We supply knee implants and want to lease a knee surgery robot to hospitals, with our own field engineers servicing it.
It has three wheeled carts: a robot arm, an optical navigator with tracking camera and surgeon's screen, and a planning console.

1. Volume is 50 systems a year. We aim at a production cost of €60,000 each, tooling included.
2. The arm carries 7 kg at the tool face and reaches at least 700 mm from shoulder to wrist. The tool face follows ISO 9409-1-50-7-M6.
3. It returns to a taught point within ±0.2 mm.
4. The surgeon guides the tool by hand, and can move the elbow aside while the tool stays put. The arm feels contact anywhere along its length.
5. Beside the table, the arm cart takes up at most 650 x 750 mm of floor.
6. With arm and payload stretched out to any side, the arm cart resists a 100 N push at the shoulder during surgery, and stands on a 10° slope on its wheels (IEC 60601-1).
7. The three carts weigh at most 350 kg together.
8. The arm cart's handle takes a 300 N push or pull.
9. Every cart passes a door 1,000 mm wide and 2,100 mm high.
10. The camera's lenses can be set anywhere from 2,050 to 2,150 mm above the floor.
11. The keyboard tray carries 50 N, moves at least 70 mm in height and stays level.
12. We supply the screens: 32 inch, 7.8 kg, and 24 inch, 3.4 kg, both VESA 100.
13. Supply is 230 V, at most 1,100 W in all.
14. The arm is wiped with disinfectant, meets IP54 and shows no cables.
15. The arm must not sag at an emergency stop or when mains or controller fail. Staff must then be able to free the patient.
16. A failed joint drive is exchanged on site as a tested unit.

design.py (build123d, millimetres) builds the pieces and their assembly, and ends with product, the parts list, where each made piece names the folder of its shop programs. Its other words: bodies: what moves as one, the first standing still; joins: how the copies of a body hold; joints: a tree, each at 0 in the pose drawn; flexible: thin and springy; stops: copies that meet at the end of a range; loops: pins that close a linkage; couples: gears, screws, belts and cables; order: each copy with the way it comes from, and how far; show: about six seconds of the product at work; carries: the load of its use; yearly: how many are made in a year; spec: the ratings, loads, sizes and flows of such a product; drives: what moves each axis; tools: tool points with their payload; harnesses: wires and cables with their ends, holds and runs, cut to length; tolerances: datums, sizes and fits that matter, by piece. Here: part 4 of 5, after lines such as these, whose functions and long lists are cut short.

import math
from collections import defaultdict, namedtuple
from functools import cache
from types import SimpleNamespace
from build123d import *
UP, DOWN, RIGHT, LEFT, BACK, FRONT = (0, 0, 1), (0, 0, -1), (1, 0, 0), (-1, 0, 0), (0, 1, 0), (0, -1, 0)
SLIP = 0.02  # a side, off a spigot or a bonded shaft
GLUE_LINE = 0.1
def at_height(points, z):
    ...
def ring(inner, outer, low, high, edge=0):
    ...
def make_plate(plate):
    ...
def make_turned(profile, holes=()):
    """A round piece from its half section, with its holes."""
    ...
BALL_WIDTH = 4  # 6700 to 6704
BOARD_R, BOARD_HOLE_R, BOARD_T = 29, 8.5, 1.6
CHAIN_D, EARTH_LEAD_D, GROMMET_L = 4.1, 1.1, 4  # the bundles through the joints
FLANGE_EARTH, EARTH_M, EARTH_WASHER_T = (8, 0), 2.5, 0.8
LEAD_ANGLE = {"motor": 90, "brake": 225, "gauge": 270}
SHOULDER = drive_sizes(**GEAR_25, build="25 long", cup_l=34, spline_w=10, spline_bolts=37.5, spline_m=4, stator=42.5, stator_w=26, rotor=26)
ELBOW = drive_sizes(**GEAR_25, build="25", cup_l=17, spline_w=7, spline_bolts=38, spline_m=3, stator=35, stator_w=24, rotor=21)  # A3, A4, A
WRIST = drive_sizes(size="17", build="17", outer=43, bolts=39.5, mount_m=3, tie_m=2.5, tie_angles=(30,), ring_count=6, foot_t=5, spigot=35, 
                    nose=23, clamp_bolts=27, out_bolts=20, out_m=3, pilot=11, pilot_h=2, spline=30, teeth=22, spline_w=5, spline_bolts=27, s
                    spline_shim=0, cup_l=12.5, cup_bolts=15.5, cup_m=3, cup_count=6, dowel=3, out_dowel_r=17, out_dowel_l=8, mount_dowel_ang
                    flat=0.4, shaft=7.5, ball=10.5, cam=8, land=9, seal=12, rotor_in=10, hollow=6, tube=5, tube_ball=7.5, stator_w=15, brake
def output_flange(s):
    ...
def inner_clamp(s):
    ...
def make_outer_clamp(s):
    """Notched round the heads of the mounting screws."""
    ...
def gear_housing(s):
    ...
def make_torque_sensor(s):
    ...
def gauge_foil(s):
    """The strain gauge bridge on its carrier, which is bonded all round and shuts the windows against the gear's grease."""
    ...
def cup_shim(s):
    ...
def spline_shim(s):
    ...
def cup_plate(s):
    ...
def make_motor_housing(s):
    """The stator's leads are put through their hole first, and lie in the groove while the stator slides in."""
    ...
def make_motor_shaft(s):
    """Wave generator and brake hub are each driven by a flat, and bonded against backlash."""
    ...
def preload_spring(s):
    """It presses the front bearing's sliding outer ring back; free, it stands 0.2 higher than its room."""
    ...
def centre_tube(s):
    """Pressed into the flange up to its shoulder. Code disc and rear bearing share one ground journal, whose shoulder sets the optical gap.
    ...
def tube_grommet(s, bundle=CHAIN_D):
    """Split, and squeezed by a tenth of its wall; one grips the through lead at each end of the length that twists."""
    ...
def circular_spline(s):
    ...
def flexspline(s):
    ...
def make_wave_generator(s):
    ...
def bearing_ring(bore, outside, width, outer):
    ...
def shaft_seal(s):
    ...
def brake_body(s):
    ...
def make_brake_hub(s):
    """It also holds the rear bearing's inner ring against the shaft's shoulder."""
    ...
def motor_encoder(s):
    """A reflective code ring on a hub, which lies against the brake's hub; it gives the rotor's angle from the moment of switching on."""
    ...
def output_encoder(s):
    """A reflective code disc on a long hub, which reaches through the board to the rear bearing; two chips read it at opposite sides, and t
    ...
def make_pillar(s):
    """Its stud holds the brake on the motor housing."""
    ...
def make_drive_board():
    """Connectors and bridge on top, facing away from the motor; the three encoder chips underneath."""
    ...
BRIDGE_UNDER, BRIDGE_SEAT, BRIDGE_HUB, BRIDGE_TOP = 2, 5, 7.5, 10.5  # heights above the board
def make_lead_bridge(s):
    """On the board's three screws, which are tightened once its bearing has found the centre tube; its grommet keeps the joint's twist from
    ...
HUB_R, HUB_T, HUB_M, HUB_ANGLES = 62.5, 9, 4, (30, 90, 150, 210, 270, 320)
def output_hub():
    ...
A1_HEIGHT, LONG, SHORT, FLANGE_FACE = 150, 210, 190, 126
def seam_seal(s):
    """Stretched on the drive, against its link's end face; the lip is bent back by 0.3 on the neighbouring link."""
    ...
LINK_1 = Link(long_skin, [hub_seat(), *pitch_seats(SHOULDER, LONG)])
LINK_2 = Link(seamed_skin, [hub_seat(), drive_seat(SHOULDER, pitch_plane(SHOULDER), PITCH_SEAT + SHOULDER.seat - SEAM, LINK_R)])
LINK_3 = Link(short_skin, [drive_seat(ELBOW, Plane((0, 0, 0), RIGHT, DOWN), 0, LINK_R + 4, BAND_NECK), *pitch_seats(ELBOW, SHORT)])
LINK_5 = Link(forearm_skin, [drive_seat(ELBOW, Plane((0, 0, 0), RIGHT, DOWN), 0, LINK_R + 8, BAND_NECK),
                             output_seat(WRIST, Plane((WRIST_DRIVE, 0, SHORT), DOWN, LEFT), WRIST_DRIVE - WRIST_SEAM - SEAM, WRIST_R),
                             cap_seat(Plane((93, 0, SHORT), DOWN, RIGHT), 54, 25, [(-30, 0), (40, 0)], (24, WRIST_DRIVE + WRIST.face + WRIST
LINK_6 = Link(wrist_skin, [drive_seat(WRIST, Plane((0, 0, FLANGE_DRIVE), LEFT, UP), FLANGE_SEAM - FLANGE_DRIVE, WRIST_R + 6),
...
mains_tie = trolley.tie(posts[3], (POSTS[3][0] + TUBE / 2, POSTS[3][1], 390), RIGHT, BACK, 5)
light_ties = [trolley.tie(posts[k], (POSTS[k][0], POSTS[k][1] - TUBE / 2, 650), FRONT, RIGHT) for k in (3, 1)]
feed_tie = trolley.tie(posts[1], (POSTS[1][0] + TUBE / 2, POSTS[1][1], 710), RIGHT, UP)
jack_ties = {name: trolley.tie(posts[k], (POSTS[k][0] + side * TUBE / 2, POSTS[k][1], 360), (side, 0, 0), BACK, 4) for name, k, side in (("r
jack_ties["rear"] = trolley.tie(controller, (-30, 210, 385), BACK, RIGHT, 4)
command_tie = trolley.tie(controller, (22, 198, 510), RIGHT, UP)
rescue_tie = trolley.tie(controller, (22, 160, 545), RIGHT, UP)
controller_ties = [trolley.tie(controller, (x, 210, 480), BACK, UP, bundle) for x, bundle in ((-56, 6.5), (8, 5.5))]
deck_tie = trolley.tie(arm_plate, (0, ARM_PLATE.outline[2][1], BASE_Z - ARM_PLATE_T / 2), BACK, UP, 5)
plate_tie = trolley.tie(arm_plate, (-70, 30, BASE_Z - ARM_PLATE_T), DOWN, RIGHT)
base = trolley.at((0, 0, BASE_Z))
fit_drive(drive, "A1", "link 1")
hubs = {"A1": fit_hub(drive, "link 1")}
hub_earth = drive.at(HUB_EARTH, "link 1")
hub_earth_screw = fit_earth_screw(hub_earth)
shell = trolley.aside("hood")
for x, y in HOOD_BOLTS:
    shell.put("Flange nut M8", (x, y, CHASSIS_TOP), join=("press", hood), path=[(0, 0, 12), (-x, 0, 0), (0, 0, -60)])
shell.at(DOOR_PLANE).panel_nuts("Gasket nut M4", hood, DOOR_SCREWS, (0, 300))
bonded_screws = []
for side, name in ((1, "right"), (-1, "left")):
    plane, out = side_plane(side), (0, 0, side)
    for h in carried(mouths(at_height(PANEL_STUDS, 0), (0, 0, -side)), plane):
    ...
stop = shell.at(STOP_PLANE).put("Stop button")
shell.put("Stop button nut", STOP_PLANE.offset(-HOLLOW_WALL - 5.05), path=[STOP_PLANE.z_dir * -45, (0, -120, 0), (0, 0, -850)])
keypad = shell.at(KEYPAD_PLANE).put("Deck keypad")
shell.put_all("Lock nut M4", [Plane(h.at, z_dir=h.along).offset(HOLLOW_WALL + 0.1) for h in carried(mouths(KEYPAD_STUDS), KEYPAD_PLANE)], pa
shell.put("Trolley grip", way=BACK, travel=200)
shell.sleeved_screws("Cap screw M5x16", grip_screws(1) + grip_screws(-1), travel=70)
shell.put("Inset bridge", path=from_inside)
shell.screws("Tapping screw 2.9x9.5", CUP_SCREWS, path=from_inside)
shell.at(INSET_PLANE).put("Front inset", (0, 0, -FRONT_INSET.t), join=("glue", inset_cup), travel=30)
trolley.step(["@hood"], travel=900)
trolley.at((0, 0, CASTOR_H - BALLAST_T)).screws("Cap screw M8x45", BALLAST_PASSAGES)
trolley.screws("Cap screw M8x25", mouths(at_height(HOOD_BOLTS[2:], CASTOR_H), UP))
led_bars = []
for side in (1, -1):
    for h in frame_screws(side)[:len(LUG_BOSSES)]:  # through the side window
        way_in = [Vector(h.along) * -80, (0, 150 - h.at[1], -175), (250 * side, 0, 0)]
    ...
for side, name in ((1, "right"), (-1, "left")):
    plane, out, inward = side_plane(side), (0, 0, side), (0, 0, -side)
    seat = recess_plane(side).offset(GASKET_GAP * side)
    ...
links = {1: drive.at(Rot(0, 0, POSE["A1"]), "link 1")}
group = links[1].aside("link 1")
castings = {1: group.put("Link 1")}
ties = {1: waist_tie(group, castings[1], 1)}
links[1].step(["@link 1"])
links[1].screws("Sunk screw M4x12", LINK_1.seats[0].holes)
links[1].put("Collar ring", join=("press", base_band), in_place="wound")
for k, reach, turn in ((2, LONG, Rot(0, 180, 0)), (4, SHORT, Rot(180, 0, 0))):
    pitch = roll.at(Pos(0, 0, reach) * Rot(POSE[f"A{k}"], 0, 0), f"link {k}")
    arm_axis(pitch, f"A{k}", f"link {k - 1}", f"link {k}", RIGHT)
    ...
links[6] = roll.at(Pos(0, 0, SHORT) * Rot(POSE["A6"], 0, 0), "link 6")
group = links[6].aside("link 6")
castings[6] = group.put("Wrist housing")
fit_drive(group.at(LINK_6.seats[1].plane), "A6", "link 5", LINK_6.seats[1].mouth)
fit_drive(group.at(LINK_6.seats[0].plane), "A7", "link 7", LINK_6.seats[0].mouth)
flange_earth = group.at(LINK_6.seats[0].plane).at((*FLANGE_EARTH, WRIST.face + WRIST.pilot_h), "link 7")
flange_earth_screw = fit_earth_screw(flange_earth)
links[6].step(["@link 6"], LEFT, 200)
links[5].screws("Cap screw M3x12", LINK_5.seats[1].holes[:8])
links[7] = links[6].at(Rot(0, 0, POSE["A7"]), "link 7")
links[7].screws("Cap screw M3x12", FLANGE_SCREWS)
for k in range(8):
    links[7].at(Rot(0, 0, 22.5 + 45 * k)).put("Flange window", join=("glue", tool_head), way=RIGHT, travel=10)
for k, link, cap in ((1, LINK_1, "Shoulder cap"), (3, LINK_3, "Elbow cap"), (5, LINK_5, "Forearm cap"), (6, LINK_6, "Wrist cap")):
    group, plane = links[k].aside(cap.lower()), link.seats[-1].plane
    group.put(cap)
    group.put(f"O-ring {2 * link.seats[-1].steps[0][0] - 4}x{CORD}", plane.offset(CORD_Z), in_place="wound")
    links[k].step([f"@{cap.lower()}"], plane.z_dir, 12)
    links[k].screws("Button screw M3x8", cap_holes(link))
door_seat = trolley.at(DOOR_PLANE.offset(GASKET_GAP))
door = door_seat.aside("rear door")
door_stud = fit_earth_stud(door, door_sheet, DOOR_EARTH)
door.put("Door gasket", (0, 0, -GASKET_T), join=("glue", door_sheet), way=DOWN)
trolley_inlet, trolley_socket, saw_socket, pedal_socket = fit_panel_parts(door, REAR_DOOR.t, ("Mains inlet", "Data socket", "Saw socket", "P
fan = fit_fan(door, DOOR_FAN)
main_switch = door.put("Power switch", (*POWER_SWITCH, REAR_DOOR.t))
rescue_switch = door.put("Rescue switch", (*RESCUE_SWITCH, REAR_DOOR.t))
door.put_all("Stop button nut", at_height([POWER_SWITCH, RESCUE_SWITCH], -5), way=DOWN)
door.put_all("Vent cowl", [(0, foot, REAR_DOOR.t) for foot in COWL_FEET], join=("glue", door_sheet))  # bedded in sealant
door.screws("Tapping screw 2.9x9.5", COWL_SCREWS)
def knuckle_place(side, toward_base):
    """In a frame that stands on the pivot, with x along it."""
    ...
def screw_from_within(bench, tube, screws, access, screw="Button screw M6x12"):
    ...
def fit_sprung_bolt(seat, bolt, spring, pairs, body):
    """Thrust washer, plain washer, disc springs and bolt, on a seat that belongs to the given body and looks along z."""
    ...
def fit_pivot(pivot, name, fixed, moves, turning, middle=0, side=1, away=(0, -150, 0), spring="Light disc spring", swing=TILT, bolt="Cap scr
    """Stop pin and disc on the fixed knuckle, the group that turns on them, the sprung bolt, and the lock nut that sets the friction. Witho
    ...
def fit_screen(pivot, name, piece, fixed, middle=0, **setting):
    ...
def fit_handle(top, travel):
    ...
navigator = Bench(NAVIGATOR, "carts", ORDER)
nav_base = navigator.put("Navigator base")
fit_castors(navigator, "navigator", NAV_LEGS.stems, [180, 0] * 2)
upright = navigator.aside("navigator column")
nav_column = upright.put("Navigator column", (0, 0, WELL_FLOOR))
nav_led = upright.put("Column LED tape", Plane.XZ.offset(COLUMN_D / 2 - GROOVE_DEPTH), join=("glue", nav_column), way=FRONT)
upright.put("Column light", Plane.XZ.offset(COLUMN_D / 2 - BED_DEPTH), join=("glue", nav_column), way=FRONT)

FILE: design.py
nav_socket, = fit_panel_parts(upright.at(Plane((0, COLUMN_D / 2, LINK_SOCKET_Z), LEFT, BACK)), 0, ["Link socket"], [(LINK_SOCKET, 0, 0)])
navigator.put("Navigator ballast", (0, 0, WELL_FLOOR))
navigator.at((0, 0, WELL_FLOOR)).screws("Cap screw M8x30", NAV_BALLAST.holes)
nav_cover = navigator.put("Navigator cover", join=("glue", nav_base))
hub_cap = navigator.put("Hub cap", join=("glue", nav_cover))
navigator.put("Column ring", (0, 0, HUB_CAP_TOP), join=("glue", hub_cap))
navigator.step(["@navigator column"], travel=200)
navigator.screws("Cap screw M6x25", NAV_COLUMN_SCREWS)
mast = navigator.aside("mast").at((0, 0, MAST_FOOT), "mast")
mast_tube = mast.put("Mast")
slider = mast.put("Mast slider", way=DOWN, travel=220)
mast.screws("Button screw M3x8", SLIDER_SCREWS)
mast.put("Flange nut M8", Plane((*SPRING_AT, HOLLOW_WALL - SLIDER_FLOOR), z_dir=DOWN), join=("press", slider), way=DOWN)
pads = [mast.put("Friction pad", Plane((side * (MAST_W / 2 + 6), 0, 110), BACK, (side, 0, 0)), join=("glue", slider), way=(side, 0, 0)) for side in (1, -1)]
slider_tie = mast.tie(slider, (8, 3.5, -6.5), BACK, UP, 2 * CABLE_D, way=DOWN)

spring_place = (*SPRING_AT, WELL_FLOOR - MAST_FOOT)
gas_spring = mast.step([mast.copy("Gas spring", spring_place, "carts"), mast.copy("Gas spring rod", spring_place)], DOWN)
navigator.step(["@mast"], travel=800)
navigator.put("Lock nut M8", Plane((*SPRING_AT, NAV_LEGS.under), z_dir=DOWN), way=DOWN, travel=30)
nav_handle = fit_handle(navigator.at((0, 0, NAV_COLUMN_TOP)), 1300)
JOINTS.append({"name": "mast lift", "type": "slide", "on": "carts", "moves": "mast", "at": navigator.point(0, 0, MAST_FOOT), "axis": UP, "range": [-MAST_TRAVEL, 0], "holds_by": [pads[0], nav_column]})
STOPS.extend([{"joint": "mast lift", "at": 0, "between": [slider, nav_handle]}, {"joint": "mast lift", "at": -MAST_TRAVEL, "between": gas_spring}])
mast = navigator.at((0, 0, MAST_FOOT), "mast")
screen_grip = mast.grommet(mast_tube, (0, -MAST_D / 2, SCREEN_LEAD_Z - MAST_FOOT), FRONT)
camera_grip = mast.grommet(mast_tube, (0, MAST_D / 2, CAMERA_LEAD_Z - MAST_FOOT), BACK)
pivot = navigator.at((0, -MAST_D / 2 - KNUCKLE_REACH, NAV_SCREEN_Z), "mast")
fixed = pivot.put("Knuckle", knuckle_place(-1, BACK), way=FRONT)
screw_from_within(mast, mast_tube, MAST_SCREWS, MAST_ACCESS)
nav_screen, nav_screen_back = fit_screen(pivot, "navigator screen", "Navigator screen", fixed, spring="Heavy disc spring")

head = navigator.aside("camera head").at((0, 0, PAN_Z), "camera pan")
pan_plate = head.put("Pan plate")
fixed = head.put("Camera knuckle", Pos(0, 0, PAN_T + CAMERA_REACH) * knuckle_place(-1, DOWN).location)
head.screws("Sunk screw M6x20", PAN_PLATE.holes[1:])
under = head.at(Pos(0, 0, -FRICTION_T) * Rot(180, 0, 0), "mast")
pan_lining = head.put("Pan disc", (0, 0, -FRICTION_T), "mast", way=DOWN)
capped = under.aside("mast cap")
pan_pin = capped.put("Stop pin", (PAN_PIN_R, 0, PIN_SEAT - PIN_L), join=("press", capped.put("Mast cap")), way=DOWN)
under.step(["@mast cap"])
fit_sprung_bolt(under.at((0, 0, MAST_CAP.t), "camera pan"), "Cap screw M10x40", "Light disc spring", 2, "mast")  # it sets the friction, and thread locker keeps it so
navigator.step(["@camera head"])
mast.screws("Sunk screw M3x10", MAST_CAP_SCREWS)
head.hinge("camera pan", "mast", "camera pan", range=[-PAN_RANGE, PAN_RANGE], holds_by=[pan_lining, pan_plate])
STOPS.extend({"joint": "camera pan", "at": end, "between": [pan_plate, pan_pin]} for end in (-PAN_RANGE, PAN_RANGE))
pivot = navigator.at((0, 0, PAN_Z + PAN_T + CAMERA_REACH), "camera pan")
group = pivot.aside("camera").at(body="camera")
turning = group.put("Camera knuckle", knuckle_place(1, FRONT))
mount = group.at(Plane((0, -CAMERA_REACH, 0), RIGHT, FRONT))
mount.put("Camera plate")
mount.screws("Sunk screw M6x16", CAMERA_SCREWS)
camera_back = mount.at((0, 0, CAMERA_PLATE.t))
camera, *_ = camera_back.step([camera_back.copy("Camera"), camera_back.copy("Camera front"), *(camera_back.copy("Camera lens", (x, LENS_Y, CAMERA_FRONT - 10)) for x in CAMERA_LENSES)])
mount.screws("Button screw M4x12", CAMERA_PLATE.holes[2:])
aim = camera_back.at(Plane((0, GRIP_AT[1] - 1, GRIP_AT[2]), RIGHT, BACK))
aim.put("Grip sleeve", join=("press", aim.put("Aiming grip", way=DOWN)), way=DOWN)
aim.screws("Cap screw M6x16", AIM_SCREW)
fit_pivot(pivot, "camera tilt", fixed, "camera", turning, CAMERA_NOD)

# ---------------------------------------------------------------- console
def fit_with_rod_pin(bench, piece, place, nose, way):
    """The pin is pressed in beforehand, flush with the friction face."""
    b = bench.aside(piece.lower()).at(place)
    holder = b.put(piece)
    b.put("Rod pin", (*nose, ROD_SEAT), join=("press", holder), travel=30)
    bench.step([f"@{piece.lower()}"], way)
    return holder


console = Bench(CONSOLE, "carts", ORDER)
console_base = console.put("Console base")
fit_castors(console, "console", CONSOLE_LEGS.stems, [180, 0] * 2)
console_column = console.put("Console column", (0, COLUMN_Y, WELL_FLOOR))
console.screws("Cap screw M6x30", CONSOLE_COLUMN_SCREWS)
computer, supply, network_switch = fit_units(console, ("Planning computer", "Console supply", "Network switch"), CONSOLE_UNITS)
console_earth, console_bond = console.screws("Button screw M4x12", mouths(CONSOLE_EARTHS))
column_grip = console.grommet(console_column, (0, COLUMN_Y - COLUMN_D / 2, COLUMN_LEAD_Z), FRONT)
console.put_all("Housing spacer", at_height(HOUSING_BOLTS, WELL_FLOOR))
deck = console.aside("console cover")
console_cover = deck.put("Console cover", join=("glue", console_base))
light_guide = deck.put("Light guide", (0, 0, DECK_Z), join=("glue", console_cover))
console_led = deck.put("Console LED tape", (0, 0, DECK_Z + 1), join=("glue", light_guide))
console.step(["@console cover"], travel=850)
shell = console.aside("console housing")
housing = shell.put("Console housing")
for x, y in HOUSING_BOLTS:
    shell.put("Flange nut M8", (x, y, DECK_Z), join=("press", housing), path=[(0, 0, 12), (-x, 0, 0), (0, 0, -60)])
shell.at(BACK_PLANE).panel_nuts("Flange nut M4", housing, BACK_SCREWS, (0, 275))
trim = shell.aside("silver band")
silver_band = trim.put("Silver band", BAND_PLANE.offset(-BAND_T))
trim.put_all("Weld stud", [Plane(h.at, z_dir=h.along) for h in BAND_STUDS], join=("weld", silver_band), way=BAND_PLANE.z_dir)  # by capacitor discharge
shell.step(["@silver band"], -BAND_PLANE.z_dir)
shell.put_all("Lock nut M4", [Plane(h.at, z_dir=h.along).offset(HOLLOW_WALL) for h in BAND_STUDS], path=[BAND_PLANE.z_dir * 60, (0, 0, -400)])
console.step(["@console housing"], travel=800)
console.screws("Cap screw M8x60", mouths(at_height(HOUSING_BOLTS, CONSOLE_LEGS.under), UP))
console.put("Undertray", way=DOWN, travel=10)
console.sleeved_screws("Cap screw M5x16", UNDERTRAY_SCREWS, travel=50)
console.put("Column boot", join=("rests", housing), travel=350)  # for service, housing and boot slide 260 up the column
back = console.aside("back panel").at(BACK_PLANE)
back_stud = fit_earth_stud(back, back.put("Back panel"), BACK_EARTH)
console_inlet, *console_sockets = fit_panel_parts(back, BACK_PANEL.t, ("Mains inlet", "Data socket", "Link socket"), BACK_PARTS)
console_fan = fit_fan(back, BACK_FAN)
console.at(BACK_PLANE).step(["@back panel"])
console.at(BACK_PLANE).screws("Button screw M4x10", mouths(at_height(BACK_SCREWS, BACK_PANEL.t)))
lift = console.at((0, *LIFT_PIVOT))
fixed = fit_with_rod_pin(lift, "Link foot", knuckle_place(-1, BACK), FOOT_NOSE, UP)
console.at((0, COLUMN_Y, WELL_FLOOR)).screws("Sunk screw M4x12", FOOT_SCREWS)
fit_handle(console.at((0, COLUMN_Y, CONSOLE_COLUMN_TOP)), 150)
strut = lift.aside("support link").at(LINK_PLANE, "support link")
support_link = strut.put("Support link")
fit_pivot(lift, "support lift", fixed, "support link", support_link, LIFT_MIDDLE, away=(0, -100, 120), swing=LIFT_SWING, bolt="Pivot bolt")
low, high = Vector(BALL_Z - FRICTION_T / 2, *STRUT_FOOT), LINK_PLANE.from_local_coords((*STRUT_LUG, KNUCKLE_T + BALL_Z))
lift.step([lift.copy("Lift spring", Plane(high, RIGHT, low - high), "lift spring"), lift.copy("Lift spring rod", Plane(low, RIGHT, high - low), "lift spring rod"),
           *(lift.copy("Ball stud", Plane(at, z_dir=RIGHT).offset(-BALL_Z), body) for at, body in ((low, "carts"), (high, "support link")))], path=[(10, 0, 0), LINK_PLANE.x_dir * 80, (60, 0, 0)])
strut = lift.at(LINK_PLANE, "support link")
link_tie = strut.tie(support_link, (LINK_TIE_X, KNUCKLE_R, LINK_T - 6.5), BACK, RIGHT, CABLE_D, way=UP)
lift.hinge("lift spring swing", "support link", "lift spring", high, RIGHT)
JOINTS.append({"name": "lift spring stroke", "type": "slide", "on": "lift spring", "moves": "lift spring rod", "at": lift.point(*(low * 0.6 + high * 0.4)), "axis": lift.way((low - high).normalized())})
pivot = lift.at(Pos(0, *LINK_END) * Rot(-POST_LEAN, 0, 0), "support link")
post_place = (0, -POST_REACH - POST_D / 2, -POST_LOW_PIVOT)
group = pivot.aside("screen post").at(body="screen post")
post = group.at(post_place)
screen_post = post.put("Screen post")
post_grip = post.grommet(screen_post, (0, POST_D / 2, POST_LEAD_Z), BACK, "Post grommet")
post.put("Post cap", (0, 0, POST_L), join=("glue", screen_post))
post.put("Post plate", Plane((0, POST_D / 2, POST_LOW_PIVOT), LEFT, BACK), way=BACK)
turning = fit_with_rod_pin(group, "Post bracket", knuckle_place(-1, FRONT), BRACKET_NOSE, BACK)
screw_from_within(post, screen_post, POST_LOW_SCREWS, POST_LOW_ACCESS, "Button screw M6x25")
tail = post.at(Rot(0, 180, 0) * Pos(0, -POST_FOOT_Y, 0))
underside = tail.at(after_bend(TRAY_PLATE).inverse())
tray_plate = underside.put("Tray plate")
tail.screws("Cap screw M6x16", TRAY_PLATE.second.holes)
underside.put("Tray grip")
underside.sleeved_screws("Cap screw M5x14", TRAY_GRIP_SCREWS, travel=30)
desk = underside.at(Rot(0, 180, 0) * Pos(0, 0, GLUE_LINE))
ribs = desk.put_all("Tray rib", [Plane.XZ.offset(-y - TRAY_RIB.t / 2) for y in TRAY_RIB_Y], join=("glue", tray_plate))
tray = desk.put("Tray", join=("glue", tray_plate, *ribs))
desk.put("Wrist rest", (0, 0, TRAY_H), join=("glue", tray))
fit_pivot(pivot, "post tilt", support_link, "screen post", turning, -LIFT_MIDDLE, side=-1, swing=0, bolt="Pivot bolt")
rod_plane = Plane((-FRICTION_T / 2 - ROD_SEAT, *ROD_PIN), LINK_PLANE.x_dir, LEFT)
rod = lift.aside("level rod").at(rod_plane.offset((ROD_ROOM - BUSH_L) / 2 + BUSH_FLANGE_T), "level rod")
rod.put_all("Rod bush", [(0, 0, 0), (LINK_L, 0, 0)], join=("press", rod.put("Level rod")), way=DOWN, travel=20)
lift.step(["@level rod"], LEFT, 60)
rod = lift.at(rod_plane)
for x, body, way in ((0, "carts", RIGHT), (LINK_L, "screen post", LEFT)):
    rod.put("E-clip 7", Plane((x, 0, ROD_ROOM), -Vector(way), UP), body, way=way, travel=15)
rod.hinge("level rod", "carts", "level rod", (0, 0, ROD_ROOM / 2), DOWN)
LOOPS = [{"between": ["level rod", "screen post"], "at": rod.point(LINK_L, 0, ROD_ROOM / 2), "axis": lift.way(RIGHT)},
         {"between": ["lift spring rod", "carts"], "at": lift.point(*low), "axis": lift.way(RIGHT)}]
post = pivot.at(post_place, "screen post")
pivot = post.at((0, POST_GROOVE - KNUCKLE_REACH, POST_TOP_PIVOT))
fixed = pivot.put("Knuckle", knuckle_place(-1, BACK), way=FRONT)
screw_from_within(post, screen_post, POST_TOP_SCREWS, POST_TOP_ACCESS)
console_screen, console_screen_back = fit_screen(pivot.at(Rot(POST_LEAN, 0, 0)), "console screen", "Console screen", fixed, -POST_LEAN)
strut.put("Link cover", path=[(0, 38, 0), (0, 0, 80)])
strut.screws("Button screw M3x8", COVER_SCREWS)
Bench(desk.frame, "screen post", ORDER).put("Keyboard", (0, TRAY_BACK - 40, TRAY_H), join=("rests", tray))


# ================================================================ wiring
# Rails
#   230 V 4 A, trolley: fused, switched inlet > isolating transformer > battery backup > arm controller. Unit deck with chassis, door and side frames are earthed.
#     The power switch on the door works the backup's remote input: off, its output is dead with or without mains. Its second pole tells the controller to shut down.
#   48 V 12 A: arm controller > drive boards A1 to A7, on four wires a pole, in a chain with CAN. The bus is a twisted pair, ended by 120 ohms in the controller and on A7.
#   PE runs in the same chain. Each board earths its drive and link through a pillar; link 1 and the tool flange, which have no board, have an earth screw.
#     GND is earthed in the controller, so a wire or winding that touches metal trips the 48 V.
#   GATES and BRAKES, 48 V, 1 A fuses: safety relay > the gate drivers and the brake coils. Without them no motor has torque and every brake falls in, whatever is left on the 48 V.
#   24 V 6 A: arm controller > tool driver > saw socket, isolated for the patient; fan and side lights.
#   The stop button's two contacts drop the safety relay (stop category 1). It opens BRAKES, the tool driver's 24 V and both its safe-stop inputs at once,
#     and 48 V and GATES 0.5 s later: the motors stop and hold the arm until the brakes have closed.
#     Arm and saw run only while the surgeon holds a two-channel enabling switch, on the handpiece or in the pedal. Both are wired straight to the safety relay.
#   STANDBY, 48 V from the backup's cells, live whatever else is off: 5 A fuse > jack control > six floor jacks, 24 V 1.3 A each; 1 A fuse > key switch on the door.
#     Held to the left, the key feeds RESCUE, which opens the brakes without controller, bus, BRAKES or any chip, while a helper carries the forearm (150 N at most).
#     Held to the right, it has the jack control raise the feet.
#   230 V 1 A, console: fused, switched inlet > console supply. Base and back panel are earthed; no mains wire is long enough to reach the silver band's studs.
#   24 V 9 A: console supply > computer, network switch, fan and lights. The computer feeds the console's screen by USB-C.
#     The switch gives camera and navigator screen their data and power on one Cat6 each, through the link sockets.
# On each drive board: J3 motor, J4 brake, J5 torque gauge; both encoders are read by chips on the board. J1 takes the lead through the joint, J2 the next one.
# Handpiece and pedal, and the cords from the wall and between the carts, are plugged in at use and are not drawn
CHAIN = [*4 * [("+48V", "red", 3)], *4 * [("GND", "black", 3)], ("CANH", "yellow", 0.05), ("CANL", "green", 0.05), ("GATES", "orange", 0.2), ("BRAKES", "blue", 0.8),
         ("PE", "green-yellow", 0), ("RESCUE", "violet", 0.8)]
CHAIN_PIN = {net: k for k, (net, *_) in enumerate(CHAIN, 1)}
MAINS = {"L": "brown", "N": "blue", "PE": "green-yellow"}
PAIR_AT = (-31, 31, SHOULDER.face + HUB_T + 3.8)  # the plug pair over an output hub
CAP_PAIR_X, CAP_PAIR_Y = 80.5, 27  # and the one behind a cap


def end(bench, on, by, at, out, row=RIGHT, **more):
    return {"on": on, "by": by, "at": bench.point(*at), "out": bench.way(out), "row": bench.way(row), **more}


def port(cart, units, size, copy, name):
    plug, x, y = size[3][name]
    return end(cart.at(next(place for unit, place in units if unit is size)), copy, plug, (x, y, size[2]), UP, keyed="coded housing")


def through(bench, *points):
    return [bench.point(*point) for point in points]


def sleeved(*via):
    return {"via": list(via), "cover": "braid"}


def harness(name, after, ends, runs, holds=None, **conductors):
    HARNESSES.append({"name": name, "after": after, "ends": ends, "holds": holds or {}, "runs": runs, **conductors})


def branch(ends, run, wire):
    """One more wire on the harness that was listed last."""
    HARNESSES[-1]["ends"].update(ends)
    HARNESSES[-1]["runs"].append(run)
    HARNESSES[-1]["wires"].append(wire)


def wires(first, second, size, cores, skip=0):
    return [[net, f"{first}.{k + skip}", f"{second}.{k}", f"{size} {colour}", amps] for k, (net, colour, amps) in enumerate(cores, 1)]


def chain_wires(first, second):
    """Loose, fine-stranded wires, which bear the joints' twist."""
    sizes = {"+48V": "AWG24 PTFE flex", "GND": "AWG24 PTFE flex", "PE": "AWG22 PTFE flex", "CANH": "AWG28 PTFE flex twisted pair", "CANL": "AWG28 PTFE flex twisted pair"}
    return [[net, f"{first}.{k}", f"{second}.{k}", f"{sizes.get(net, 'AWG28 PTFE flex')} {colour}", amps] for k, (net, colour, amps) in enumerate(CHAIN, 1)]


def earth_wire(plug):
    return ["PE", f"{plug}.{CHAIN_PIN['PE']}", "earth.1", "AWG22 PTFE flex green-yellow"]


def earth_ring(seat, screw, out):
    return end(seat, screw, f"ring M{EARTH_M}", (0, 0, EARTH_WASHER_T), out, UP, after=screw)


def low_voltage(amps):
    return [("+24V", "red", amps), ("0V", "black", amps)]


def cable(kind, first, second, amps):
    return {"kind": kind, "d": CABLE_D, "from": first, "to": second, "amps": amps}


def on_board(axis, reference, **more):
    return {"board": CARTRIDGES[axis].board, "ref": reference, **more}


def chain_plug(axis, reference, **more):
    return on_board(axis, reference, keyed="J1 and J2 carry the same nets", **more)


def inlet_tabs(bench, copy, part):
    size, x, y = part
    pins = {name: bench.point(x + u, y + v, DOOR_T - size[2]) for name, (u, v) in INLET_TABS.items()}
    return end(bench, copy, "spade 4.8", (x, y, DOOR_T - size[2]), DOWN, pins=pins)


def mains_wires(amps):
    return [*([net, f"inlet.{net}", f"unit.{k}", f"0.75 mm2 {colour}", amps] for k, (net, colour) in enumerate(MAINS.items(), 1)), ["PE", "inlet.PE", "earth.1", "0.75 mm2 green-yellow"]]


def bond(name, cart, screw, at, sheet, stud, stud_at, length, *via):
    harness(name, screw, {"frame": end(cart, screw, "ring M4", at, BACK, UP), "panel": end(sheet, stud, "ring M4", (*stud_at, -1), FRONT, DOWN)},
            [["frame", length, *through(cart, *via), "panel"]], wires=[["PE", "frame.1", "panel.1", "0.75 mm2 green-yellow"]])


# ---------------------------------------------------------------- the leads of each drive
for axis, drive in CARTRIDGES.items():
    s, kind = drive.sizes, (SHOULDER, ELBOW, WRIST).index(drive.sizes)
    plugs, hole = s.board - BOARD_T - 2.5, s.stator_back + 5
    b = drive.bench.at(Rot(0, 0, LEAD_ANGLE["motor"]))
    harness(f"{axis} motor lead", drive.last, {"motor": end(b, drive.stator, "lead", (s.stator, 0, hole), RIGHT, BACK, pitch=1.4), "board": on_board(axis, "J3", fitted_in_place=True, amps=8)},
            [["motor", (58, 46, 42)[kind], *through(b, (s.can + 4, 0, hole - 4), (max(s.can + 3, 38), 0, plugs + 7)), "board"]],
            wires=wires("motor", "board", "AWG20 PTFE" if s is SHOULDER else "AWG22 PTFE", [(net, colour, (7, 5, 3)[kind]) for net, colour in zip("UVW", ("brown", "black", "grey"))]))
    b = drive.bench.at(Rot(0, 0, LEAD_ANGLE["brake"]))
    harness(f"{axis} brake lead", drive.last, {"brake": end(b, drive.brake, "lead", (BOARD_R - 1, 0, s.brake_back + 3), RIGHT, BACK, pitch=1), "board": on_board(axis, "J4")},
            [["brake", 24, *through(b, (37, 0, s.board + 3)), "board"]], wires=wires("brake", "board", "AWG28 PTFE", [("COIL", "red", 0.1), ("BRAKE", "blue", 0.1)]))
    b = drive.bench.at(Rot(0, 0, LEAD_ANGLE["gauge"]))
    harness(f"{axis} gauge lead", drive.last, {"foil": end(b, drive.foil, "lead", (s.lead, 0, s.sensor - 5.4), DOWN, BACK, pitch=0.75), "board": on_board(axis, "J5", fitted_in_place=True)},
            [["foil", (73, 70, 50)[kind], *through(b, (s.lead, 0, s.seat - 10), (max(s.lead - 1, 37), 0, plugs + 8)), "board"]],
            wires=wires("foil", "board", "AWG30 PTFE", [("+3V3", "red", 0.01), ("SIGP", "green", 0.01), ("SIGN", "white", 0.01), ("GND", "black", 0.01)]))


# ---------------------------------------------------------------- the chain up the arm
def through_lead(axis, far_end, way, **holds):
    """From J1 over the board, through the bridge and along the centre tube, where the wires twist; made on the bench."""
    drive = CARTRIDGES[axis]
    harness(f"{axis} through lead", drive.last, {"J1": chain_plug(axis, "J1"), "far": {**far_end, "fitted_in_place": True}},
            [into_tube(axis), sleeved("grip", *way, "far")], {**drive.holds, **holds}, wires=chain_wires("J1", "far"))


def tube_run(axis):
    s = CARTRIDGES[axis].sizes
    return ["bridge", round(s.face + s.pilot_h - s.board + BOARD_T + BRIDGE_TOP - GROMMET_L + 0.6, 1), "grip"]


def into_tube(axis):
    return ["J1", 34, *through(CARTRIDGES[axis].top, (10, 0, 20)), *tube_run(axis)]


def pair(axis, out, **more):
    return end(CARTRIDGES[axis].bench, hubs[axis].copy, "Micro-Fit 2x7", PAIR_AT, Vector(0.6, 0.8, 0) * out, (-0.8, 0.6, 0), **more)


def cap_pair(k, out, **more):
    """In the cap's opening, where fingers reach it once the next link is screwed on."""
    return end(links[k], castings[k], "Micro-Fit 2x7", (CAP_PAIR_X, CAP_PAIR_Y, (LONG if k == 1 else SHORT) - 19), (0, 0, out), BACK, after=f"@link {k + 1}", **more)


def over_hub(axis):
    return through(CARTRIDGES[axis].bench, (36, 22, 55), (10, 46, 32))


for axis in ("A1", "A3", "A5"):
    tie = {**hubs[axis].tie, "after": hubs[axis].tie["tie"]}
    through_lead(axis, pair(axis, -1, after=tie["after"]), [80, *through(CARTRIDGES[axis].bench, (-6, -12, 31), (-28, -22, 30)), "tie", 27], tie=tie)
    if axis == "A1":
        branch({"earth": earth_ring(hub_earth, hub_earth_screw, LEFT)}, ["tie", 70, *through(CARTRIDGES[axis].bench, (-29, -30, 23)), "earth"], earth_wire("far"))
for k, reach, length in ((1, LONG, 80), (3, SHORT, 95)):
    through_lead(f"A{k + 1}", cap_pair(k, 1), [length, *through(links[k], (CAP_PAIR_X - 14, 12, reach + 16))])
harness("Shoulder lead", ties[1]["tie"], {"cap": cap_pair(1, -1, mates="A2 through lead.far"), "hub": pair("A1", 1, mates="A1 through lead.far", after="@link 1")},
        [sleeved("cap", 110, *through(links[1], (76, 16, 140)), "waist", 140, *over_hub("A1"), "hub")], {"waist": ties[1]}, wires=chain_wires("cap", "hub"))
harness("Elbow lead", CARTRIDGES["A3"].last, {"J2": chain_plug("A3", "J2"), "cap": cap_pair(3, -1, mates="A4 through lead.far")},
        [sleeved("J2", 120, *through(links[3], (22, 12, 104), (60, 22, 128)), "cap")], wires=chain_wires("J2", "cap"))
for k in (2, 4):
    axis = f"A{k + 1}"
    harness(f"A{k} onward lead", CARTRIDGES[f"A{k}"].last, {"J2": chain_plug(f"A{k}", "J2"), "far": pair(axis, 1, mates=f"{axis} through lead.far")},
            [sleeved("J2", 120, *through(links[k], (92, 0, LONG - 32)), "waist", 140, *over_hub(axis), "far")], {"waist": {**ties[k], "after": f"@A{k} drive"}}, wires=chain_wires("J2", "far"))
harness("Forearm lead", CARTRIDGES["A5"].last, {"J1": chain_plug("A6", "J1", after="@link 6", fitted_in_place=True), "J2": chain_plug("A5", "J2")},
        [into_tube("A6"), sleeved("grip", 175, *through(links[5], (83, 0, SHORT - 12), (82.5, 0, 140), (66, 0, 100), (44, 0, 85), (24, 0, 96)), "J2")],
        {name: {**hold, "after": "@link 6"} for name, hold in CARTRIDGES["A6"].holds.items()}, wires=chain_wires("J1", "J2"))
harness("A7 feed", CARTRIDGES["A7"].last, {"A6": chain_plug("A6", "J2", after="@A7 drive"), "A7": chain_plug("A7", "J2")},
        [["A6", 75, *through(links[6], (-30, 8, -4), (-24, 8, 14)), "A7"]], wires=chain_wires("A6", "A7"))
harness("Flange bond", CARTRIDGES["A7"].last, {"J1": chain_plug("A7", "J1", fitted_in_place=True), "earth": earth_ring(flange_earth, flange_earth_screw, (-0.8, 0.6, 0))},
        [[*into_tube("A7"), 19, *through(flange_earth, (-11, -0.5, 3.5), (-15, 3, 3)), "earth"]], CARTRIDGES["A7"].holds, wires=[earth_wire("J1")])


# ---------------------------------------------------------------- trolley
def trolley_port(size, copy, name):
    return port(trolley, TROLLEY_UNITS, size, copy, name)


def behind(sheet, copy, part, by, above=0, **more):
    size, x, y = part
    return end(sheet, copy, by, (x, y + above, DOOR_T - size[2]), DOWN, **more)


def fan_lead(sheet, copy, at):
    return end(sheet, copy, "lead", (at[0], at[1] + FAN_W / 2, -16), BACK, pitch=2)


def switch_pole(x, switch=main_switch, at=POWER_SWITCH):
    return end(door, switch, "screw", (at[0] + x, at[1], DOOR_T - 42), DOWN, BACK, pitch=6)

def jack_leads(side, names, runs, holds):
    """Each jack has two wires for its motor and two for its load sensor."""
    ends = {name: end(trolley.at(place), jacks[name], "lead", (0, 0, JACK_H), UP, pitch=2) for name, place in zip(JACKS, JACK_PLACES) if name in names}
    cores = (("A", "red", 1.3), ("B", "black", 1.3), ("LOAD+", "white", 0.02), ("LOAD-", "grey", 0.02))
    harness(f"{side.title()} jack leads", plate_tie["tie"], {"a": trolley_port(JACK_CONTROL, jack_control, side), **ends}, [sleeved(*run) for run in runs], holds,
            wires=[wire for k, name in enumerate(names) for wire in wires("a", name, "AWG24", [(f"{name.upper()} JACK {net}", *core) for net, *core in cores], 4 * k)])


def two_channels(name, colour):
    return [(f"{name} {contact}", colour, 0.1) for contact in ("1A", "1B", "2A", "2B")]


mains_cores = [(net, colour, 4) for net, colour in MAINS.items()]
harness("Trolley mains", earth_screw, {"inlet": inlet_tabs(door, trolley_inlet, DOOR_PARTS[0]), "unit": trolley_port(TRANSFORMER, transformer, "in"),
                                       "earth": end(trolley, earth_screw, "ring M4", TROLLEY_EARTHS[0], BACK, UP)},
        [sleeved("inlet", 270, [125, 235, 355], "tie", 215, [115, 15, 470], "unit"), ["inlet", 270, [112, 262, 345], [130, 262, 250], "earth"]], {"tie": mains_tie}, wires=mains_wires(4))
bond("Door bond", trolley, bond_screw, TROLLEY_EARTHS[1], door, door_stud, DOOR_EARTH, 265, (-130, 280, 250), (-125, 315, 310))
for side, name, earth, at, screw in zip((1, -1), ("Right", "Left"), frame_earths, TROLLEY_EARTHS[2:], bonded_screws):
    flank = end(trolley.at(side_plane(side)), screw, "ring M5", (*FRAME_BOSSES[-1], -side * (HOLLOW_WALL + SLEEVE_RIM)), BACK, (0, 0, -side))
    harness(f"{name} frame bond", earth, {"deck": end(trolley, earth, "ring M4", at, (0.6 * side, 0.8, 0), UP), "frame": flank},
            [["deck", 125, [side * 168, 280, 250], "frame"]], wires=[["PE", "deck.1", "frame.1", "0.75 mm2 green-yellow"]])
harness("Backup feed", earth_screw, {"a": trolley_port(TRANSFORMER, transformer, "out"), "b": trolley_port(BACKUP, backup, "in")},
        [sleeved("a", 215, [42, 0, 510], [58, 45, 545], "b")], wires=wires("a", "b", "0.75 mm2", mains_cores))
harness("Controller feed", earth_screw, {"a": trolley_port(BACKUP, backup, "out"), "b": trolley_port(CONTROLLER, controller, "mains")},
        [sleeved("a", 270, [65, 130, 590], [20, 130, 650], "b")], wires=wires("a", "b", "0.75 mm2", mains_cores))
harness("Arm feed", "@A1 drive", {"a": trolley_port(CONTROLLER, controller, "arm"), "b": chain_plug("A1", "J2"), "cells": trolley_port(BACKUP, backup, "brakes"),
                                  "key": switch_pole(4, rescue_switch, RESCUE_SWITCH)},
        [sleeved("a", 145, "tie", 135, [-100, 50, 780], "plate", 115, "b"), ["cells", 85, "side"], ["side", 305, [10, 150, 665], [-80, 105, 660], "tie"], ["side", 235, [38, 200, 615], [52, 240, 570], "key"]],
        {"tie": feed_tie, "plate": plate_tie, "side": rescue_tie},
        wires=[*chain_wires("a", "b")[:-1], ["RESCUE", "key.2", f"b.{CHAIN_PIN['RESCUE']}", "AWG24 PTFE flex violet", 0.8], ["STANDBY", "cells.1", "key.1", "AWG24 PTFE flex red", 0.8],
               ["GND", "cells.2", f"a.{CHAIN_PIN['GND']}", "AWG24 PTFE flex black", 0.8]])
harness("Tool driver feed", plate_tie["tie"], {"a": trolley_port(CONTROLLER, controller, "tool"), "b": trolley_port(TOOL_DRIVER, tool_driver, "in")},
        [sleeved("a", 165, [-50, 212, 600], "tie", 150, "b")], {"tie": controller_ties[0]},
        wires=wires("a", "b", "AWG20", [*low_voltage(5), ("RUN", "white", 0.02), ("READY", "grey", 0.02), *two_channels("SAW STOP", "yellow")]))
harness("Power tool lead", earth_screw, {"a": trolley_port(TOOL_DRIVER, tool_driver, "out"), "b": behind(door, saw_socket, DOOR_PARTS[2], "lead", -4, pitch=2.5)},
        [sleeved("a", 170, [-38, 255, 400], "b")],
        wires=[*wires("a", "b", "AWG20", [("SAW U", "brown", 4), ("SAW V", "black", 4), ("SAW W", "grey", 4)]),
               *([net, f"a.{k}", f"b.{k}", f"AWG24 twisted {colour}", 0.02] for k, (net, colour) in enumerate((("TRIGGER 5V", "red"), ("TRIGGER", "white"), ("TRIGGER 0V", "blue")), 4))])
harness("Door leads", plate_tie["tie"], {"a": trolley_port(CONTROLLER, controller, "door"), "fan": fan_lead(door, fan, DOOR_FAN), "switch": switch_pole(4),
                                         "pedal": behind(door, pedal_socket, DOOR_PARTS[3], "lead", pitch=2), "handpiece": behind(door, saw_socket, DOOR_PARTS[2], "lead", 6, pitch=2)},
        [["a", 200, [-3, 215, 618], [-10, 245, 565], "switch"], ["a", 250, [-18, 235, 605], [-22, 275, 540], "fan"], sleeved("a", 160, [4, 210, 598], "tie", 220, [22, 235, 385], "pedal"),
         sleeved("tie", 210, [-12, 240, 400], "handpiece")], {"tie": controller_ties[1]},
        wires=[*wires("a", "pedal", "AWG24", two_channels("PEDAL", "white")), *wires("a", "fan", "AWG24", low_voltage(0.1), 4),
               *wires("a", "switch", "AWG22", [("ON A", "violet", 0.02), ("ON B", "violet", 0.02)], 6), *wires("a", "handpiece", "AWG24", two_channels("ENABLE", "grey"), 8)])
harness("Backup remote", earth_screw, {"a": trolley_port(BACKUP, backup, "remote"), "switch": switch_pole(-4)}, [["a", 235, [62, 205, 555], [30, 240, 565], "switch"]],
        wires=wires("a", "switch", "AWG22", [("REMOTE A", "violet", 0.02), ("REMOTE B", "violet", 0.02)]))
harness("Deck lead", keypad, {"a": {**trolley_port(CONTROLLER, controller, "deck"), "after": "@hood", "fitted_in_place": True},
                              "stop": end(trolley.at(STOP_PLANE), stop, "screw", (0, 0, -42), DOWN, pitch=4.5), "keys": end(trolley.at(KEYPAD_PLANE), keypad, "lead", (0, 0, -6), DOWN, pitch=0.9)},
        [sleeved("a", 270, [-40, 115, 690], "tie"), ["tie", 100, "stop"], ["tie", 165, [60, 135, 865], "keys"]], {"tie": {**deck_tie, "after": "@hood"}},
        wires=wires("a", "stop", "AWG22", two_channels("STOP", "yellow")) + wires("a", "keys", "AWG26", [(net, "grey", 0.02) for net in ("KEYS", "FEET DOWN", "FEET UP", "RESET", "FREE")], 4))
jack_leads("right", ("front", "right front", "right rear"),
           [["a", 200, [125, 200, 365], "right rear"], ["a", 210, [112, 215, 345], [125, 150, 360], "post"], ["post", 142, [146, 20, 365], "right front"],
            ["post", 200, [130, 0, 385], "front post", 220, [120, -135, 365], [40, -115, 370], "front"]], {"post": jack_ties["right"], "front post": jack_ties["front"]})
jack_leads("left", ("rear", "left rear", "left front"),
           [["a", 130, [22, 285, 350], "rear"], ["a", 165, [25, 235, 365], "back"], ["back", 200, [-120, 210, 380], "left rear"],
            ["back", 220, [-105, 215, 385], [-128, 160, 368], "post", 142, [-146, 20, 365], "left front"]], {"back": jack_ties["rear"], "post": jack_ties["left"]})
harness("Jack supply", plate_tie["tie"], {"a": trolley_port(BACKUP, backup, "jacks"), "b": trolley_port(JACK_CONTROL, jack_control, "supply")},
        [["a", 245, [86, 214, 485], [80, 235, 400], "b"]], wires=wires("a", "b", "AWG20", [("JACK 48V", "red", 4), ("JACK 0V", "black", 4)]))
harness("Jack command", plate_tie["tie"], {"a": trolley_port(CONTROLLER, controller, "feet"), "b": trolley_port(JACK_CONTROL, jack_control, "command")},
        [sleeved("a", 135, [28, 190, 600], "tie", 250, [38, 226, 455], "b")], {"tie": command_tie}, wires=wires("a", "b", "AWG24", [(net, "grey", 0.02) for net in ("LOWER", "RAISE", "STANDING", "COMMON")]))
harness("Jack key lead", plate_tie["tie"], {"a": trolley_port(JACK_CONTROL, jack_control, "key"), "key": switch_pole(-4, rescue_switch, RESCUE_SWITCH)},
        [["a", 330, [62, 250, 400], [66, 245, 530], "key"]], wires=wires("a", "key", "AWG22", [("KEY A", "violet", 0.02), ("KEY B", "violet", 0.02)]))
harness("Trolley network", earth_screw, {"a": trolley_port(CONTROLLER, controller, "data"), "b": behind(door, trolley_socket, DOOR_PARTS[1], "RJ45")},
        [["a", 385, [-88, 220, 625], [-105, 245, 550], [-100, 240, 415], "b"]], cables=[cable("Cat6", "a", "b", 0.1)])
for name, side, bar, tie in zip(("right", "left"), (1, -1), led_bars, light_ties):
    harness(f"{name.title()} side light", bar, {"a": {**trolley_port(CONTROLLER, controller, f"{name} light"), "fitted_in_place": True},
                                                "bar": end(trolley.at(led_bar_plane(side)), bar, "lead", (LED_BAR_LEAD, 0, -HOLLOW_WALL - 1), DOWN, pitch=2)},
            [["a", 170, "tie", 380, [side * 146, 50, 560], [side * 146, -25, 400], "bar"]], {"tie": tie}, wires=wires("a", "bar", "AWG24", low_voltage(0.1)))

# ---------------------------------------------------------------- navigator: a hanging loop under the mast takes up its travel
socket_foot = (-6, 11, LINK_SOCKET_Z - LINK_SOCKET[1] / 2)
harness("Mast cables", "@camera",
        {"link": end(navigator, nav_socket, "mould", socket_foot, DOWN), "screen": end(nav_screen_back.at(screen_port(NAV_SCREEN)), nav_screen, "RJ45", (0, 0, 0), UP),
         "camera": end(camera_back.at(CAMERA_PORT), camera, "RJ45", (0, 0, 0), UP)},
        [["link", 450, *through(navigator, (-30, 11, 390), (20, 11, 365)), "slider", 530, "fork"],
         ["fork", 140, *through(navigator, (0, 8, SCREEN_LEAD_Z - 20)), "screen grip", 215, *through(navigator, (30, -70, 1300), (90, -85, 1270)), "screen"],
         ["fork", 905, *through(navigator, (0, -12, CAMERA_LEAD_Z - 50)), "camera grip", 240, *through(navigator, (-6, 85, 2150)), "camera"]],
        {"slider": slider_tie, "fork": {"at": navigator.point(0, 8, SCREEN_LEAD_Z - 110), "along": UP},
         "screen grip": screen_grip, "camera grip": camera_grip}, cables=[cable("Cat6", "link", "screen", 1.2), cable("Cat6", "link", "camera", 0.6)])
harness("Column light lead", nav_socket, {"link": end(navigator, nav_socket, "lead", (-LINK_SOCKET[0] / 2, 24, LINK_SOCKET_Z + 10), LEFT, UP, pitch=2),
                                          "led": end(navigator, nav_led, "lead", (0, GROOVE_DEPTH - COLUMN_D / 2, NAV_LED_Z), BACK, UP, pitch=2)},
        [["link", 90, *through(navigator, (-30, 0, 470), (-10, -19, 480)), "led"]], wires=wires("link", "led", "AWG24", low_voltage(0.1)))


# ---------------------------------------------------------------- console
def console_port(size, copy, name):
    return port(console, CONSOLE_UNITS, size, copy, name)


harness("Console mains", console_earth, {"inlet": inlet_tabs(back, console_inlet, BACK_PARTS[0]), "unit": console_port(SUPPLY, supply, "mains"),
                                         "earth": end(console, console_earth, "ring M4", CONSOLE_EARTHS[0], BACK, UP)},
        [sleeved("inlet", 240, *through(console, (75, 70, 430)), "unit"), ["inlet", 290, *through(console, (68, 140, 370), (66, 182, 220)), "earth"]], wires=mains_wires(1))
bond("Back panel bond", console, console_bond, CONSOLE_EARTHS[1], back, back_stud, BACK_EARTH, 280, (-66, 182, 220), (-66, 195, 330))
harness("Console 24 V", "@console cover",
        {"supply": console_port(SUPPLY, supply, "24 V"), "computer": console_port(COMPUTER, computer, "24 V"), "switch": console_port(NETWORK_SWITCH, network_switch, "24 V")},
        [sleeved("supply", 210, *through(console, (30, 20, 440), (10, 35, 475)), "computer"), ["supply", 135, *through(console, (38, -40, 345)), "switch"]],
        wires=[*wires("supply", "switch", "AWG22", 2 * low_voltage(2.3)), *wires("supply", "computer", "AWG20", low_voltage(3.8), 4)])
harness("Console fan and link", "@console cover",
        {"supply": console_port(SUPPLY, supply, "auxiliary"),
         "link": end(back, console_sockets[1], "lead", (BACK_PARTS[2][1], BACK_PARTS[2][2] + LINK_SOCKET[1] / 2, -16), BACK, pitch=2), "fan": fan_lead(back, console_fan, BACK_FAN)},
        [["supply", 400, *through(console, (60, 70, 540), (60, 170, 580), (20, 204, 570)), "fan"], ["supply", 470, *through(console, (60, 70, 550), (60, 170, 595), (30, 202, 600), (-45, 204, 580)), "link"]],
        wires=[wire for k, name in enumerate(("fan", "link")) for wire in wires("supply", name, "AWG24", low_voltage(0.1), 2 * k)])
harness("Console light lead", "@console cover",
        {"supply": {**console_port(SUPPLY, supply, "light"), "fitted_in_place": True}, "led": end(console, console_led, "lead", (*GUIDE_LED, DECK_Z + 1), DOWN, pitch=2)},
        [["supply", 345, *through(console, (80, -70, 340), (80, -120, 240), (45, -160, 205), (20, -190, 174)), "led"]], wires=wires("supply", "led", "AWG24", low_voltage(0.13)))
harness("Computer network", "@console cover", {"a": console_port(COMPUTER, computer, "data"), "b": console_port(NETWORK_SWITCH, network_switch, "computer")},
        [["a", 295, *through(console, (18, -108, 502), (56, -118, 440)), "b"]], cables=[cable("Cat6", "a", "b", 0.1)])
harness("Console network", "@console cover", {"a": console_port(NETWORK_SWITCH, network_switch, "trolley"), "b": behind(back, console_sockets[0], BACK_PARTS[1], "RJ45")},
        [["a", 465, *through(console, (70, -75, 450), (70, 20, 520)), "b"]], cables=[cable("Cat6", "a", "b", 0.1)])
harness("Navigator link", "@console cover",
        {"screen": console_port(NETWORK_SWITCH, network_switch, "screen"), "camera": console_port(NETWORK_SWITCH, network_switch, "camera"), "link": behind(back, console_sockets[1], BACK_PARTS[2], "mould")},
        [["screen", 595, *through(console, (26, -96, 470), (-30, -45, 572), (-62, 70, 530)), "link"], ["camera", 520, *through(console, (26, -80, 470), (-25, -25, 560), (-45, 70, 520)), "link"]],
        cables=[cable("Cat6", "screen", "link", 1.2), cable("Cat6", "camera", "link", 0.6)])
harness("Console screen cable", "@console screen",
        {"a": {**console_port(COMPUTER, computer, "screen"), "after": "@console cover"}, "b": end(console_screen_back.at(screen_port(CONSOLE_SCREEN)), console_screen, "USB-C", (0, 0, 0), UP)},
        [["a", 175, *through(console, (-4, 25, 530)), "column", 600, *through(console, (8, COLUMN_Y + 5, COLUMN_LEAD_Z + 50)), *through(lift, (20, -10, -80), (18, -24, -5)), "channel",
          165, *through(lift, (17, -88, 68), (14, -135, 95)), "post", 315, *through(post, (0, -10, POST_LEAD_Z + 40), (0, 8, 240), (0, -20, 288), (50, -62, 284)), "b"]],
        {"column": column_grip, "channel": link_tie, "post": post_grip},
        cables=[cable("USB cable", "a", "b", 1.3)])

if __name__ == "__main__":
    assembly = Compound(children=[
        *copies("Arm base", make_arm_base()),  # Arm base
        *copies("Link 1", make_link(LINK_1)),  # Link 1
        *copies("Link 2 and 4", make_link(LINK_2)),  # Link 2 and 4
        *copies("Link 3", make_link(LINK_3)),  # Link 3
        *copies("Link 5", make_link(LINK_5)),  # Link 5
        *copies("Wrist housing", make_link(LINK_6)),  # Wrist housing
        *copies("Shoulder cap", make_cap(LINK_1)),  # Shoulder cap
        *copies("Elbow cap", make_cap(LINK_3)),  # Elbow cap
        *copies("Forearm cap", make_cap(LINK_5)),  # Forearm cap
        *copies("Wrist cap", make_cap(LINK_6, land=0)),  # Wrist cap
        *copies("Blue band", make_turned(*band())),  # Blue band
        *copies("Base band", make_turned(*band())),  # Base band
        *copies("Collar ring", make_turned(*collar_ring())),  # Collar ring
        *copies("Seam seal 25", make_turned(*seam_seal(ELBOW))),  # Seam seal 25
        *copies("Seam seal 17", make_turned(*seam_seal(WRIST))),  # Seam seal 17
        *copies("O-ring 66x2", make_cap_ring(LINK_1)),  # O-ring 66x2
        *copies("O-ring 46x2", make_cap_ring(LINK_5)),  # O-ring 46x2
        *copies("O-ring 52x2", make_cap_ring(LINK_6)),  # O-ring 52x2
        *copies("Output hub", make_turned(*output_hub())),  # Output hub
        *copies("Tool flange", make_tool_flange()),  # Tool flange
        *copies("Flange window", make_flange_window()),  # Flange window
        *copies("Motor housing 85", make_motor_housing(SHOULDER)),  # Motor housing 85
        *copies("Stator 85", make_turned(ring(SHOULDER.rotor + 0.5, SHOULDER.stator - SLIP, SHOULDER.stator_back, SHOULDER.stator_front, 0.4))),  # Stator 85
        *copies("Rotor 85", make_turned(ring(SHOULDER.rotor_in, SHOULDER.rotor, SHOULDER.stator_back + 3, SHOULDER.stator_front - 3, 0.3))),  # Rotor 85
        *copies("Motor housing 70", make_motor_housing(ELBOW)),  # Motor housing 70
        *copies("Stator 70", make_turned(ring(ELBOW.rotor + 0.5, ELBOW.stator - SLIP, ELBOW.stator_back, ELBOW.stator_front, 0.4))),  # Stator 70
        *copies("Rotor 70", make_turned(ring(ELBOW.rotor_in, ELBOW.rotor, ELBOW.stator_back + 3, ELBOW.stator_front - 3, 0.3))),  # Rotor 70
        *copies("Motor housing 50", make_motor_housing(WRIST)),  # Motor housing 50
        *copies("Stator 50", make_turned(ring(WRIST.rotor + 0.5, WRIST.stator - SLIP, WRIST.stator_back, WRIST.stator_front, 0.4))),  # Stator 50
        *copies("Rotor 50", make_turned(ring(WRIST.rotor_in, WRIST.rotor, WRIST.stator_back + 3, WRIST.stator_front - 3, 0.3))),  # Rotor 50
        *copies("Circular spline 25 i160", make_turned(*circular_spline(SHOULDER))),  # Circular spline 25 i160
        *copies("Flexspline 25 i160", make_turned(*flexspline(SHOULDER))),  # Flexspline 25 i160
        *copies("Wave generator 25 i160", make_wave_generator(SHOULDER)),  # Wave generator 25 i160
        *copies("Circular spline 25 i120", make_turned(*circular_spline(ELBOW))),  # Circular spline 25 i120
        *copies("Flexspline 25 i120", make_turned(*flexspline(ELBOW))),  # Flexspline 25 i120
        *copies("Wave generator 25 i120", make_wave_generator(ELBOW)),  # Wave generator 25 i120
        *copies("Circular spline 17 i100", make_turned(*circular_spline(WRIST))),  # Circular spline 17 i100
        *copies("Flexspline 17 i100", make_turned(*flexspline(WRIST))),  # Flexspline 17 i100
        *copies("Wave generator 17 i100", make_wave_generator(WRIST)),  # Wave generator 17 i100
        *copies("Output flange 25", make_turned(*output_flange(ELBOW))),  # Output flange 25
        *copies("Output flange 25 long", make_turned(*output_flange(SHOULDER))),  # Output flange 25 long
        *copies("Inner clamp ring 25", make_turned(*inner_clamp(ELBOW))),  # Inner clamp ring 25
        *copies("Outer clamp ring 25", make_outer_clamp(ELBOW)),  # Outer clamp ring 25
        *copies("Gear housing 25", make_turned(*gear_housing(ELBOW))),  # Gear housing 25
        *copies("Gear housing 25 long", make_turned(*gear_housing(SHOULDER))),  # Gear housing 25 long
        *copies("Torque sensor 25", make_torque_sensor(ELBOW)),  # Torque sensor 25
        *copies("Cup plate 25", make_plate(cup_plate(ELBOW))),  # Cup plate 25
        *copies("Motor shaft 25", make_motor_shaft(ELBOW)),  # Motor shaft 25
        *copies("Motor shaft 25 long", make_motor_shaft(SHOULDER)),  # Motor shaft 25 long
        *copies("Cup shim 25", make_turned(*cup_shim(ELBOW))),  # Cup shim 25
        *copies("Preload spring 25", make_turned(*preload_spring(ELBOW))),  # Preload spring 25
        *copies("Centre tube 25", make_turned(*centre_tube(ELBOW))),  # Centre tube 25
        *copies("Centre tube 25 long", make_turned(*centre_tube(SHOULDER))),  # Centre tube 25 long
        *copies("Tube grommet 25", make_turned(*tube_grommet(ELBOW))),  # Tube grommet 25
        *copies("Gauge foil 25", make_turned(*gauge_foil(ELBOW))),  # Gauge foil 25
        *copies("Shaft seal 25", make_turned(*shaft_seal(ELBOW))),  # Shaft seal 25
        *copies("Crossed roller 25 inner", make_turned(*bearing_ring(ELBOW.roller_in, ELBOW.roller_out, ELBOW.roller_w, outer=False))),  # Crossed roller 25 inner
        *copies("Bearing 6704 inner", make_turned(*bearing_ring(ELBOW.shaft, ELBOW.ball, BALL_WIDTH, outer=False))),  # Bearing 6704 inner
        *copies("Crossed roller 25 outer", make_turned(*bearing_ring(ELBOW.roller_in, ELBOW.roller_out, ELBOW.roller_w, outer=True))),  # Crossed roller 25 outer
        *copies("Bearing 6704 outer", make_turned(*bearing_ring(ELBOW.shaft, ELBOW.ball, BALL_WIDTH, outer=True))),  # Bearing 6704 outer
        *copies("Bearing 6701 inner", make_turned(*bearing_ring(ELBOW.tube, ELBOW.tube_ball, BALL_WIDTH, outer=False))),  # Bearing 6701 inner
        *copies("Bearing 6701 outer", make_turned(*bearing_ring(ELBOW.tube, ELBOW.tube_ball, BALL_WIDTH, outer=True))),  # Bearing 6701 outer
        *copies("Brake 25", make_turned(*brake_body(ELBOW))),  # Brake 25
        *copies("Brake hub 25", make_brake_hub(ELBOW)),  # Brake hub 25
        *copies("Motor encoder ring 25", make_turned(*motor_encoder(ELBOW))),  # Motor encoder ring 25
        *copies("Output encoder ring 25", make_turned(*output_encoder(ELBOW))),  # Output encoder ring 25
        *copies("Pillar 25", make_pillar(ELBOW)),  # Pillar 25
        *copies("Output flange 17", make_turned(*output_flange(WRIST))),  # Output flange 17
        *copies("Inner clamp ring 17", make_turned(*inner_clamp(WRIST))),  # Inner clamp ring 17
        *copies("Outer clamp ring 17", make_outer_clamp(WRIST)),  # Outer clamp ring 17
        *copies("Gear housing 17", make_turned(*gear_housing(WRIST))),  # Gear housing 17
        *copies("Torque sensor 17", make_torque_sensor(WRIST)),  # Torque sensor 17
        *copies("Cup plate 17", make_plate(cup_plate(WRIST))),  # Cup plate 17
        *copies("Motor shaft 17", make_motor_shaft(WRIST)),  # Motor shaft 17
        *copies("Cup shim 17", make_turned(*cup_shim(WRIST))),  # Cup shim 17
        *copies("Preload spring 17", make_turned(*preload_spring(WRIST))),  # Preload spring 17
        *copies("Centre tube 17", make_turned(*centre_tube(WRIST))),  # Centre tube 17
        *copies("Tube grommet 17", make_turned(*tube_grommet(WRIST))),  # Tube grommet 17
        *copies("Earth lead grommet", make_turned(*tube_grommet(WRIST, EARTH_LEAD_D))),  # Earth lead grommet
        *copies("Gauge foil 17", make_turned(*gauge_foil(WRIST))),  # Gauge foil 17
        *copies("Shaft seal 17", make_turned(*shaft_seal(WRIST))),  # Shaft seal 17
        *copies("Crossed roller 17 inner", make_turned(*bearing_ring(WRIST.roller_in, WRIST.roller_out, WRIST.roller_w, outer=False))),  # Crossed roller 17 inner
        *copies("Bearing 6702 inner", make_turned(*bearing_ring(WRIST.shaft, WRIST.ball, BALL_WIDTH, outer=False))),  # Bearing 6702 inner
        *copies("Crossed roller 17 outer", make_turned(*bearing_ring(WRIST.roller_in, WRIST.roller_out, WRIST.roller_w, outer=True))),  # Crossed roller 17 outer
        *copies("Bearing 6702 outer", make_turned(*bearing_ring(WRIST.shaft, WRIST.ball, BALL_WIDTH, outer=True))),  # Bearing 6702 outer
        *copies("Bearing 6700 inner", make_turned(*bearing_ring(WRIST.tube, WRIST.tube_ball, BALL_WIDTH, outer=False))),  # Bearing 6700 inner
        *copies("Bearing 6700 outer", make_turned(*bearing_ring(WRIST.tube, WRIST.tube_ball, BALL_WIDTH, outer=True))),  # Bearing 6700 outer
        *copies("Brake 17", make_turned(*brake_body(WRIST))),  # Brake 17
        *copies("Brake hub 17", make_brake_hub(WRIST)),  # Brake hub 17
        *copies("Motor encoder ring 17", make_turned(*motor_encoder(WRIST))),  # Motor encoder ring 17
        *copies("Output encoder ring 17", make_turned(*output_encoder(WRIST))),  # Output encoder ring 17
        *copies("Pillar 17", make_pillar(WRIST)),  # Pillar 17
        *copies("Spline shim", make_turned(*spline_shim(ELBOW))),  # Spline shim
        *copies("Spline shim long", make_turned(*spline_shim(SHOULDER))),  # Spline shim long
        *copies("Drive board", make_drive_board()),  # Drive board
        *copies("Lead bridge 25", make_lead_bridge(ELBOW)),  # Lead bridge 25
        *copies("Lead bridge 17", make_lead_bridge(WRIST)),  # Lead bridge 17
        *copies("Chassis", make_plate(CHASSIS)),  # Chassis
        *copies("Arm plate", make_plate(ARM_PLATE)),  # Arm plate
        *copies("Handle lug", make_plate(HANDLE_LUG)),  # Handle lug
        *copies("Ballast", make_plate(BALLAST)),  # Ballast
        *copies("Lower ballast", make_plate(LOWER_BALLAST)),  # Lower ballast
        *copies("Stack plate", make_plate(STACK_PLATE)),  # Stack plate

        *copies("Unit deck", make_plate(UNIT_DECK)),  # Unit deck
        *copies("Post", make_plate(POST)),  # Post
        *copies("Side rail", make_plate(RAIL)),  # Side rail
        *copies("Cross rail", make_plate(CROSS_RAIL)),  # Cross rail
        *copies("Floor jack", make_jack()),  # Floor jack
        *copies("Floor jack foot", make_turned(*jack_foot())),  # Floor jack foot
        *copies("Hood", make_hood()),  # Hood
        *copies("Side frame right", make_side_frame(1)),  # Side frame right
        *copies("Side frame left", make_side_frame(-1)),  # Side frame left
        *copies("Side panel", make_plate(SIDE_PANEL)),  # Side panel
        *copies("Side guard", make_plate(SIDE_GUARD)),  # Side guard
        *copies("Guard gasket", make_plate(GUARD_GASKET)),  # Guard gasket
        *copies("Frame liner", make_plate(FRAME_LINER)),  # Frame liner
        *copies("Panel stud", make_turned(*panel_stud())),  # Panel stud
        *copies("Stud socket", make_turned(*stud_socket())),  # Stud socket
        *copies("Light strip", make_plate(LIGHT_STRIP)),  # Light strip
        *copies("Front inset", make_plate(FRONT_INSET)),  # Front inset
        *copies("Rear door", make_plate(REAR_DOOR)),  # Rear door
        *copies("Door gasket", make_plate(DOOR_GASKET)),  # Door gasket
        *copies("Vent cowl", make_cowl()),  # Vent cowl
        *copies("Inset cup", make_inset_cup()),  # Inset cup
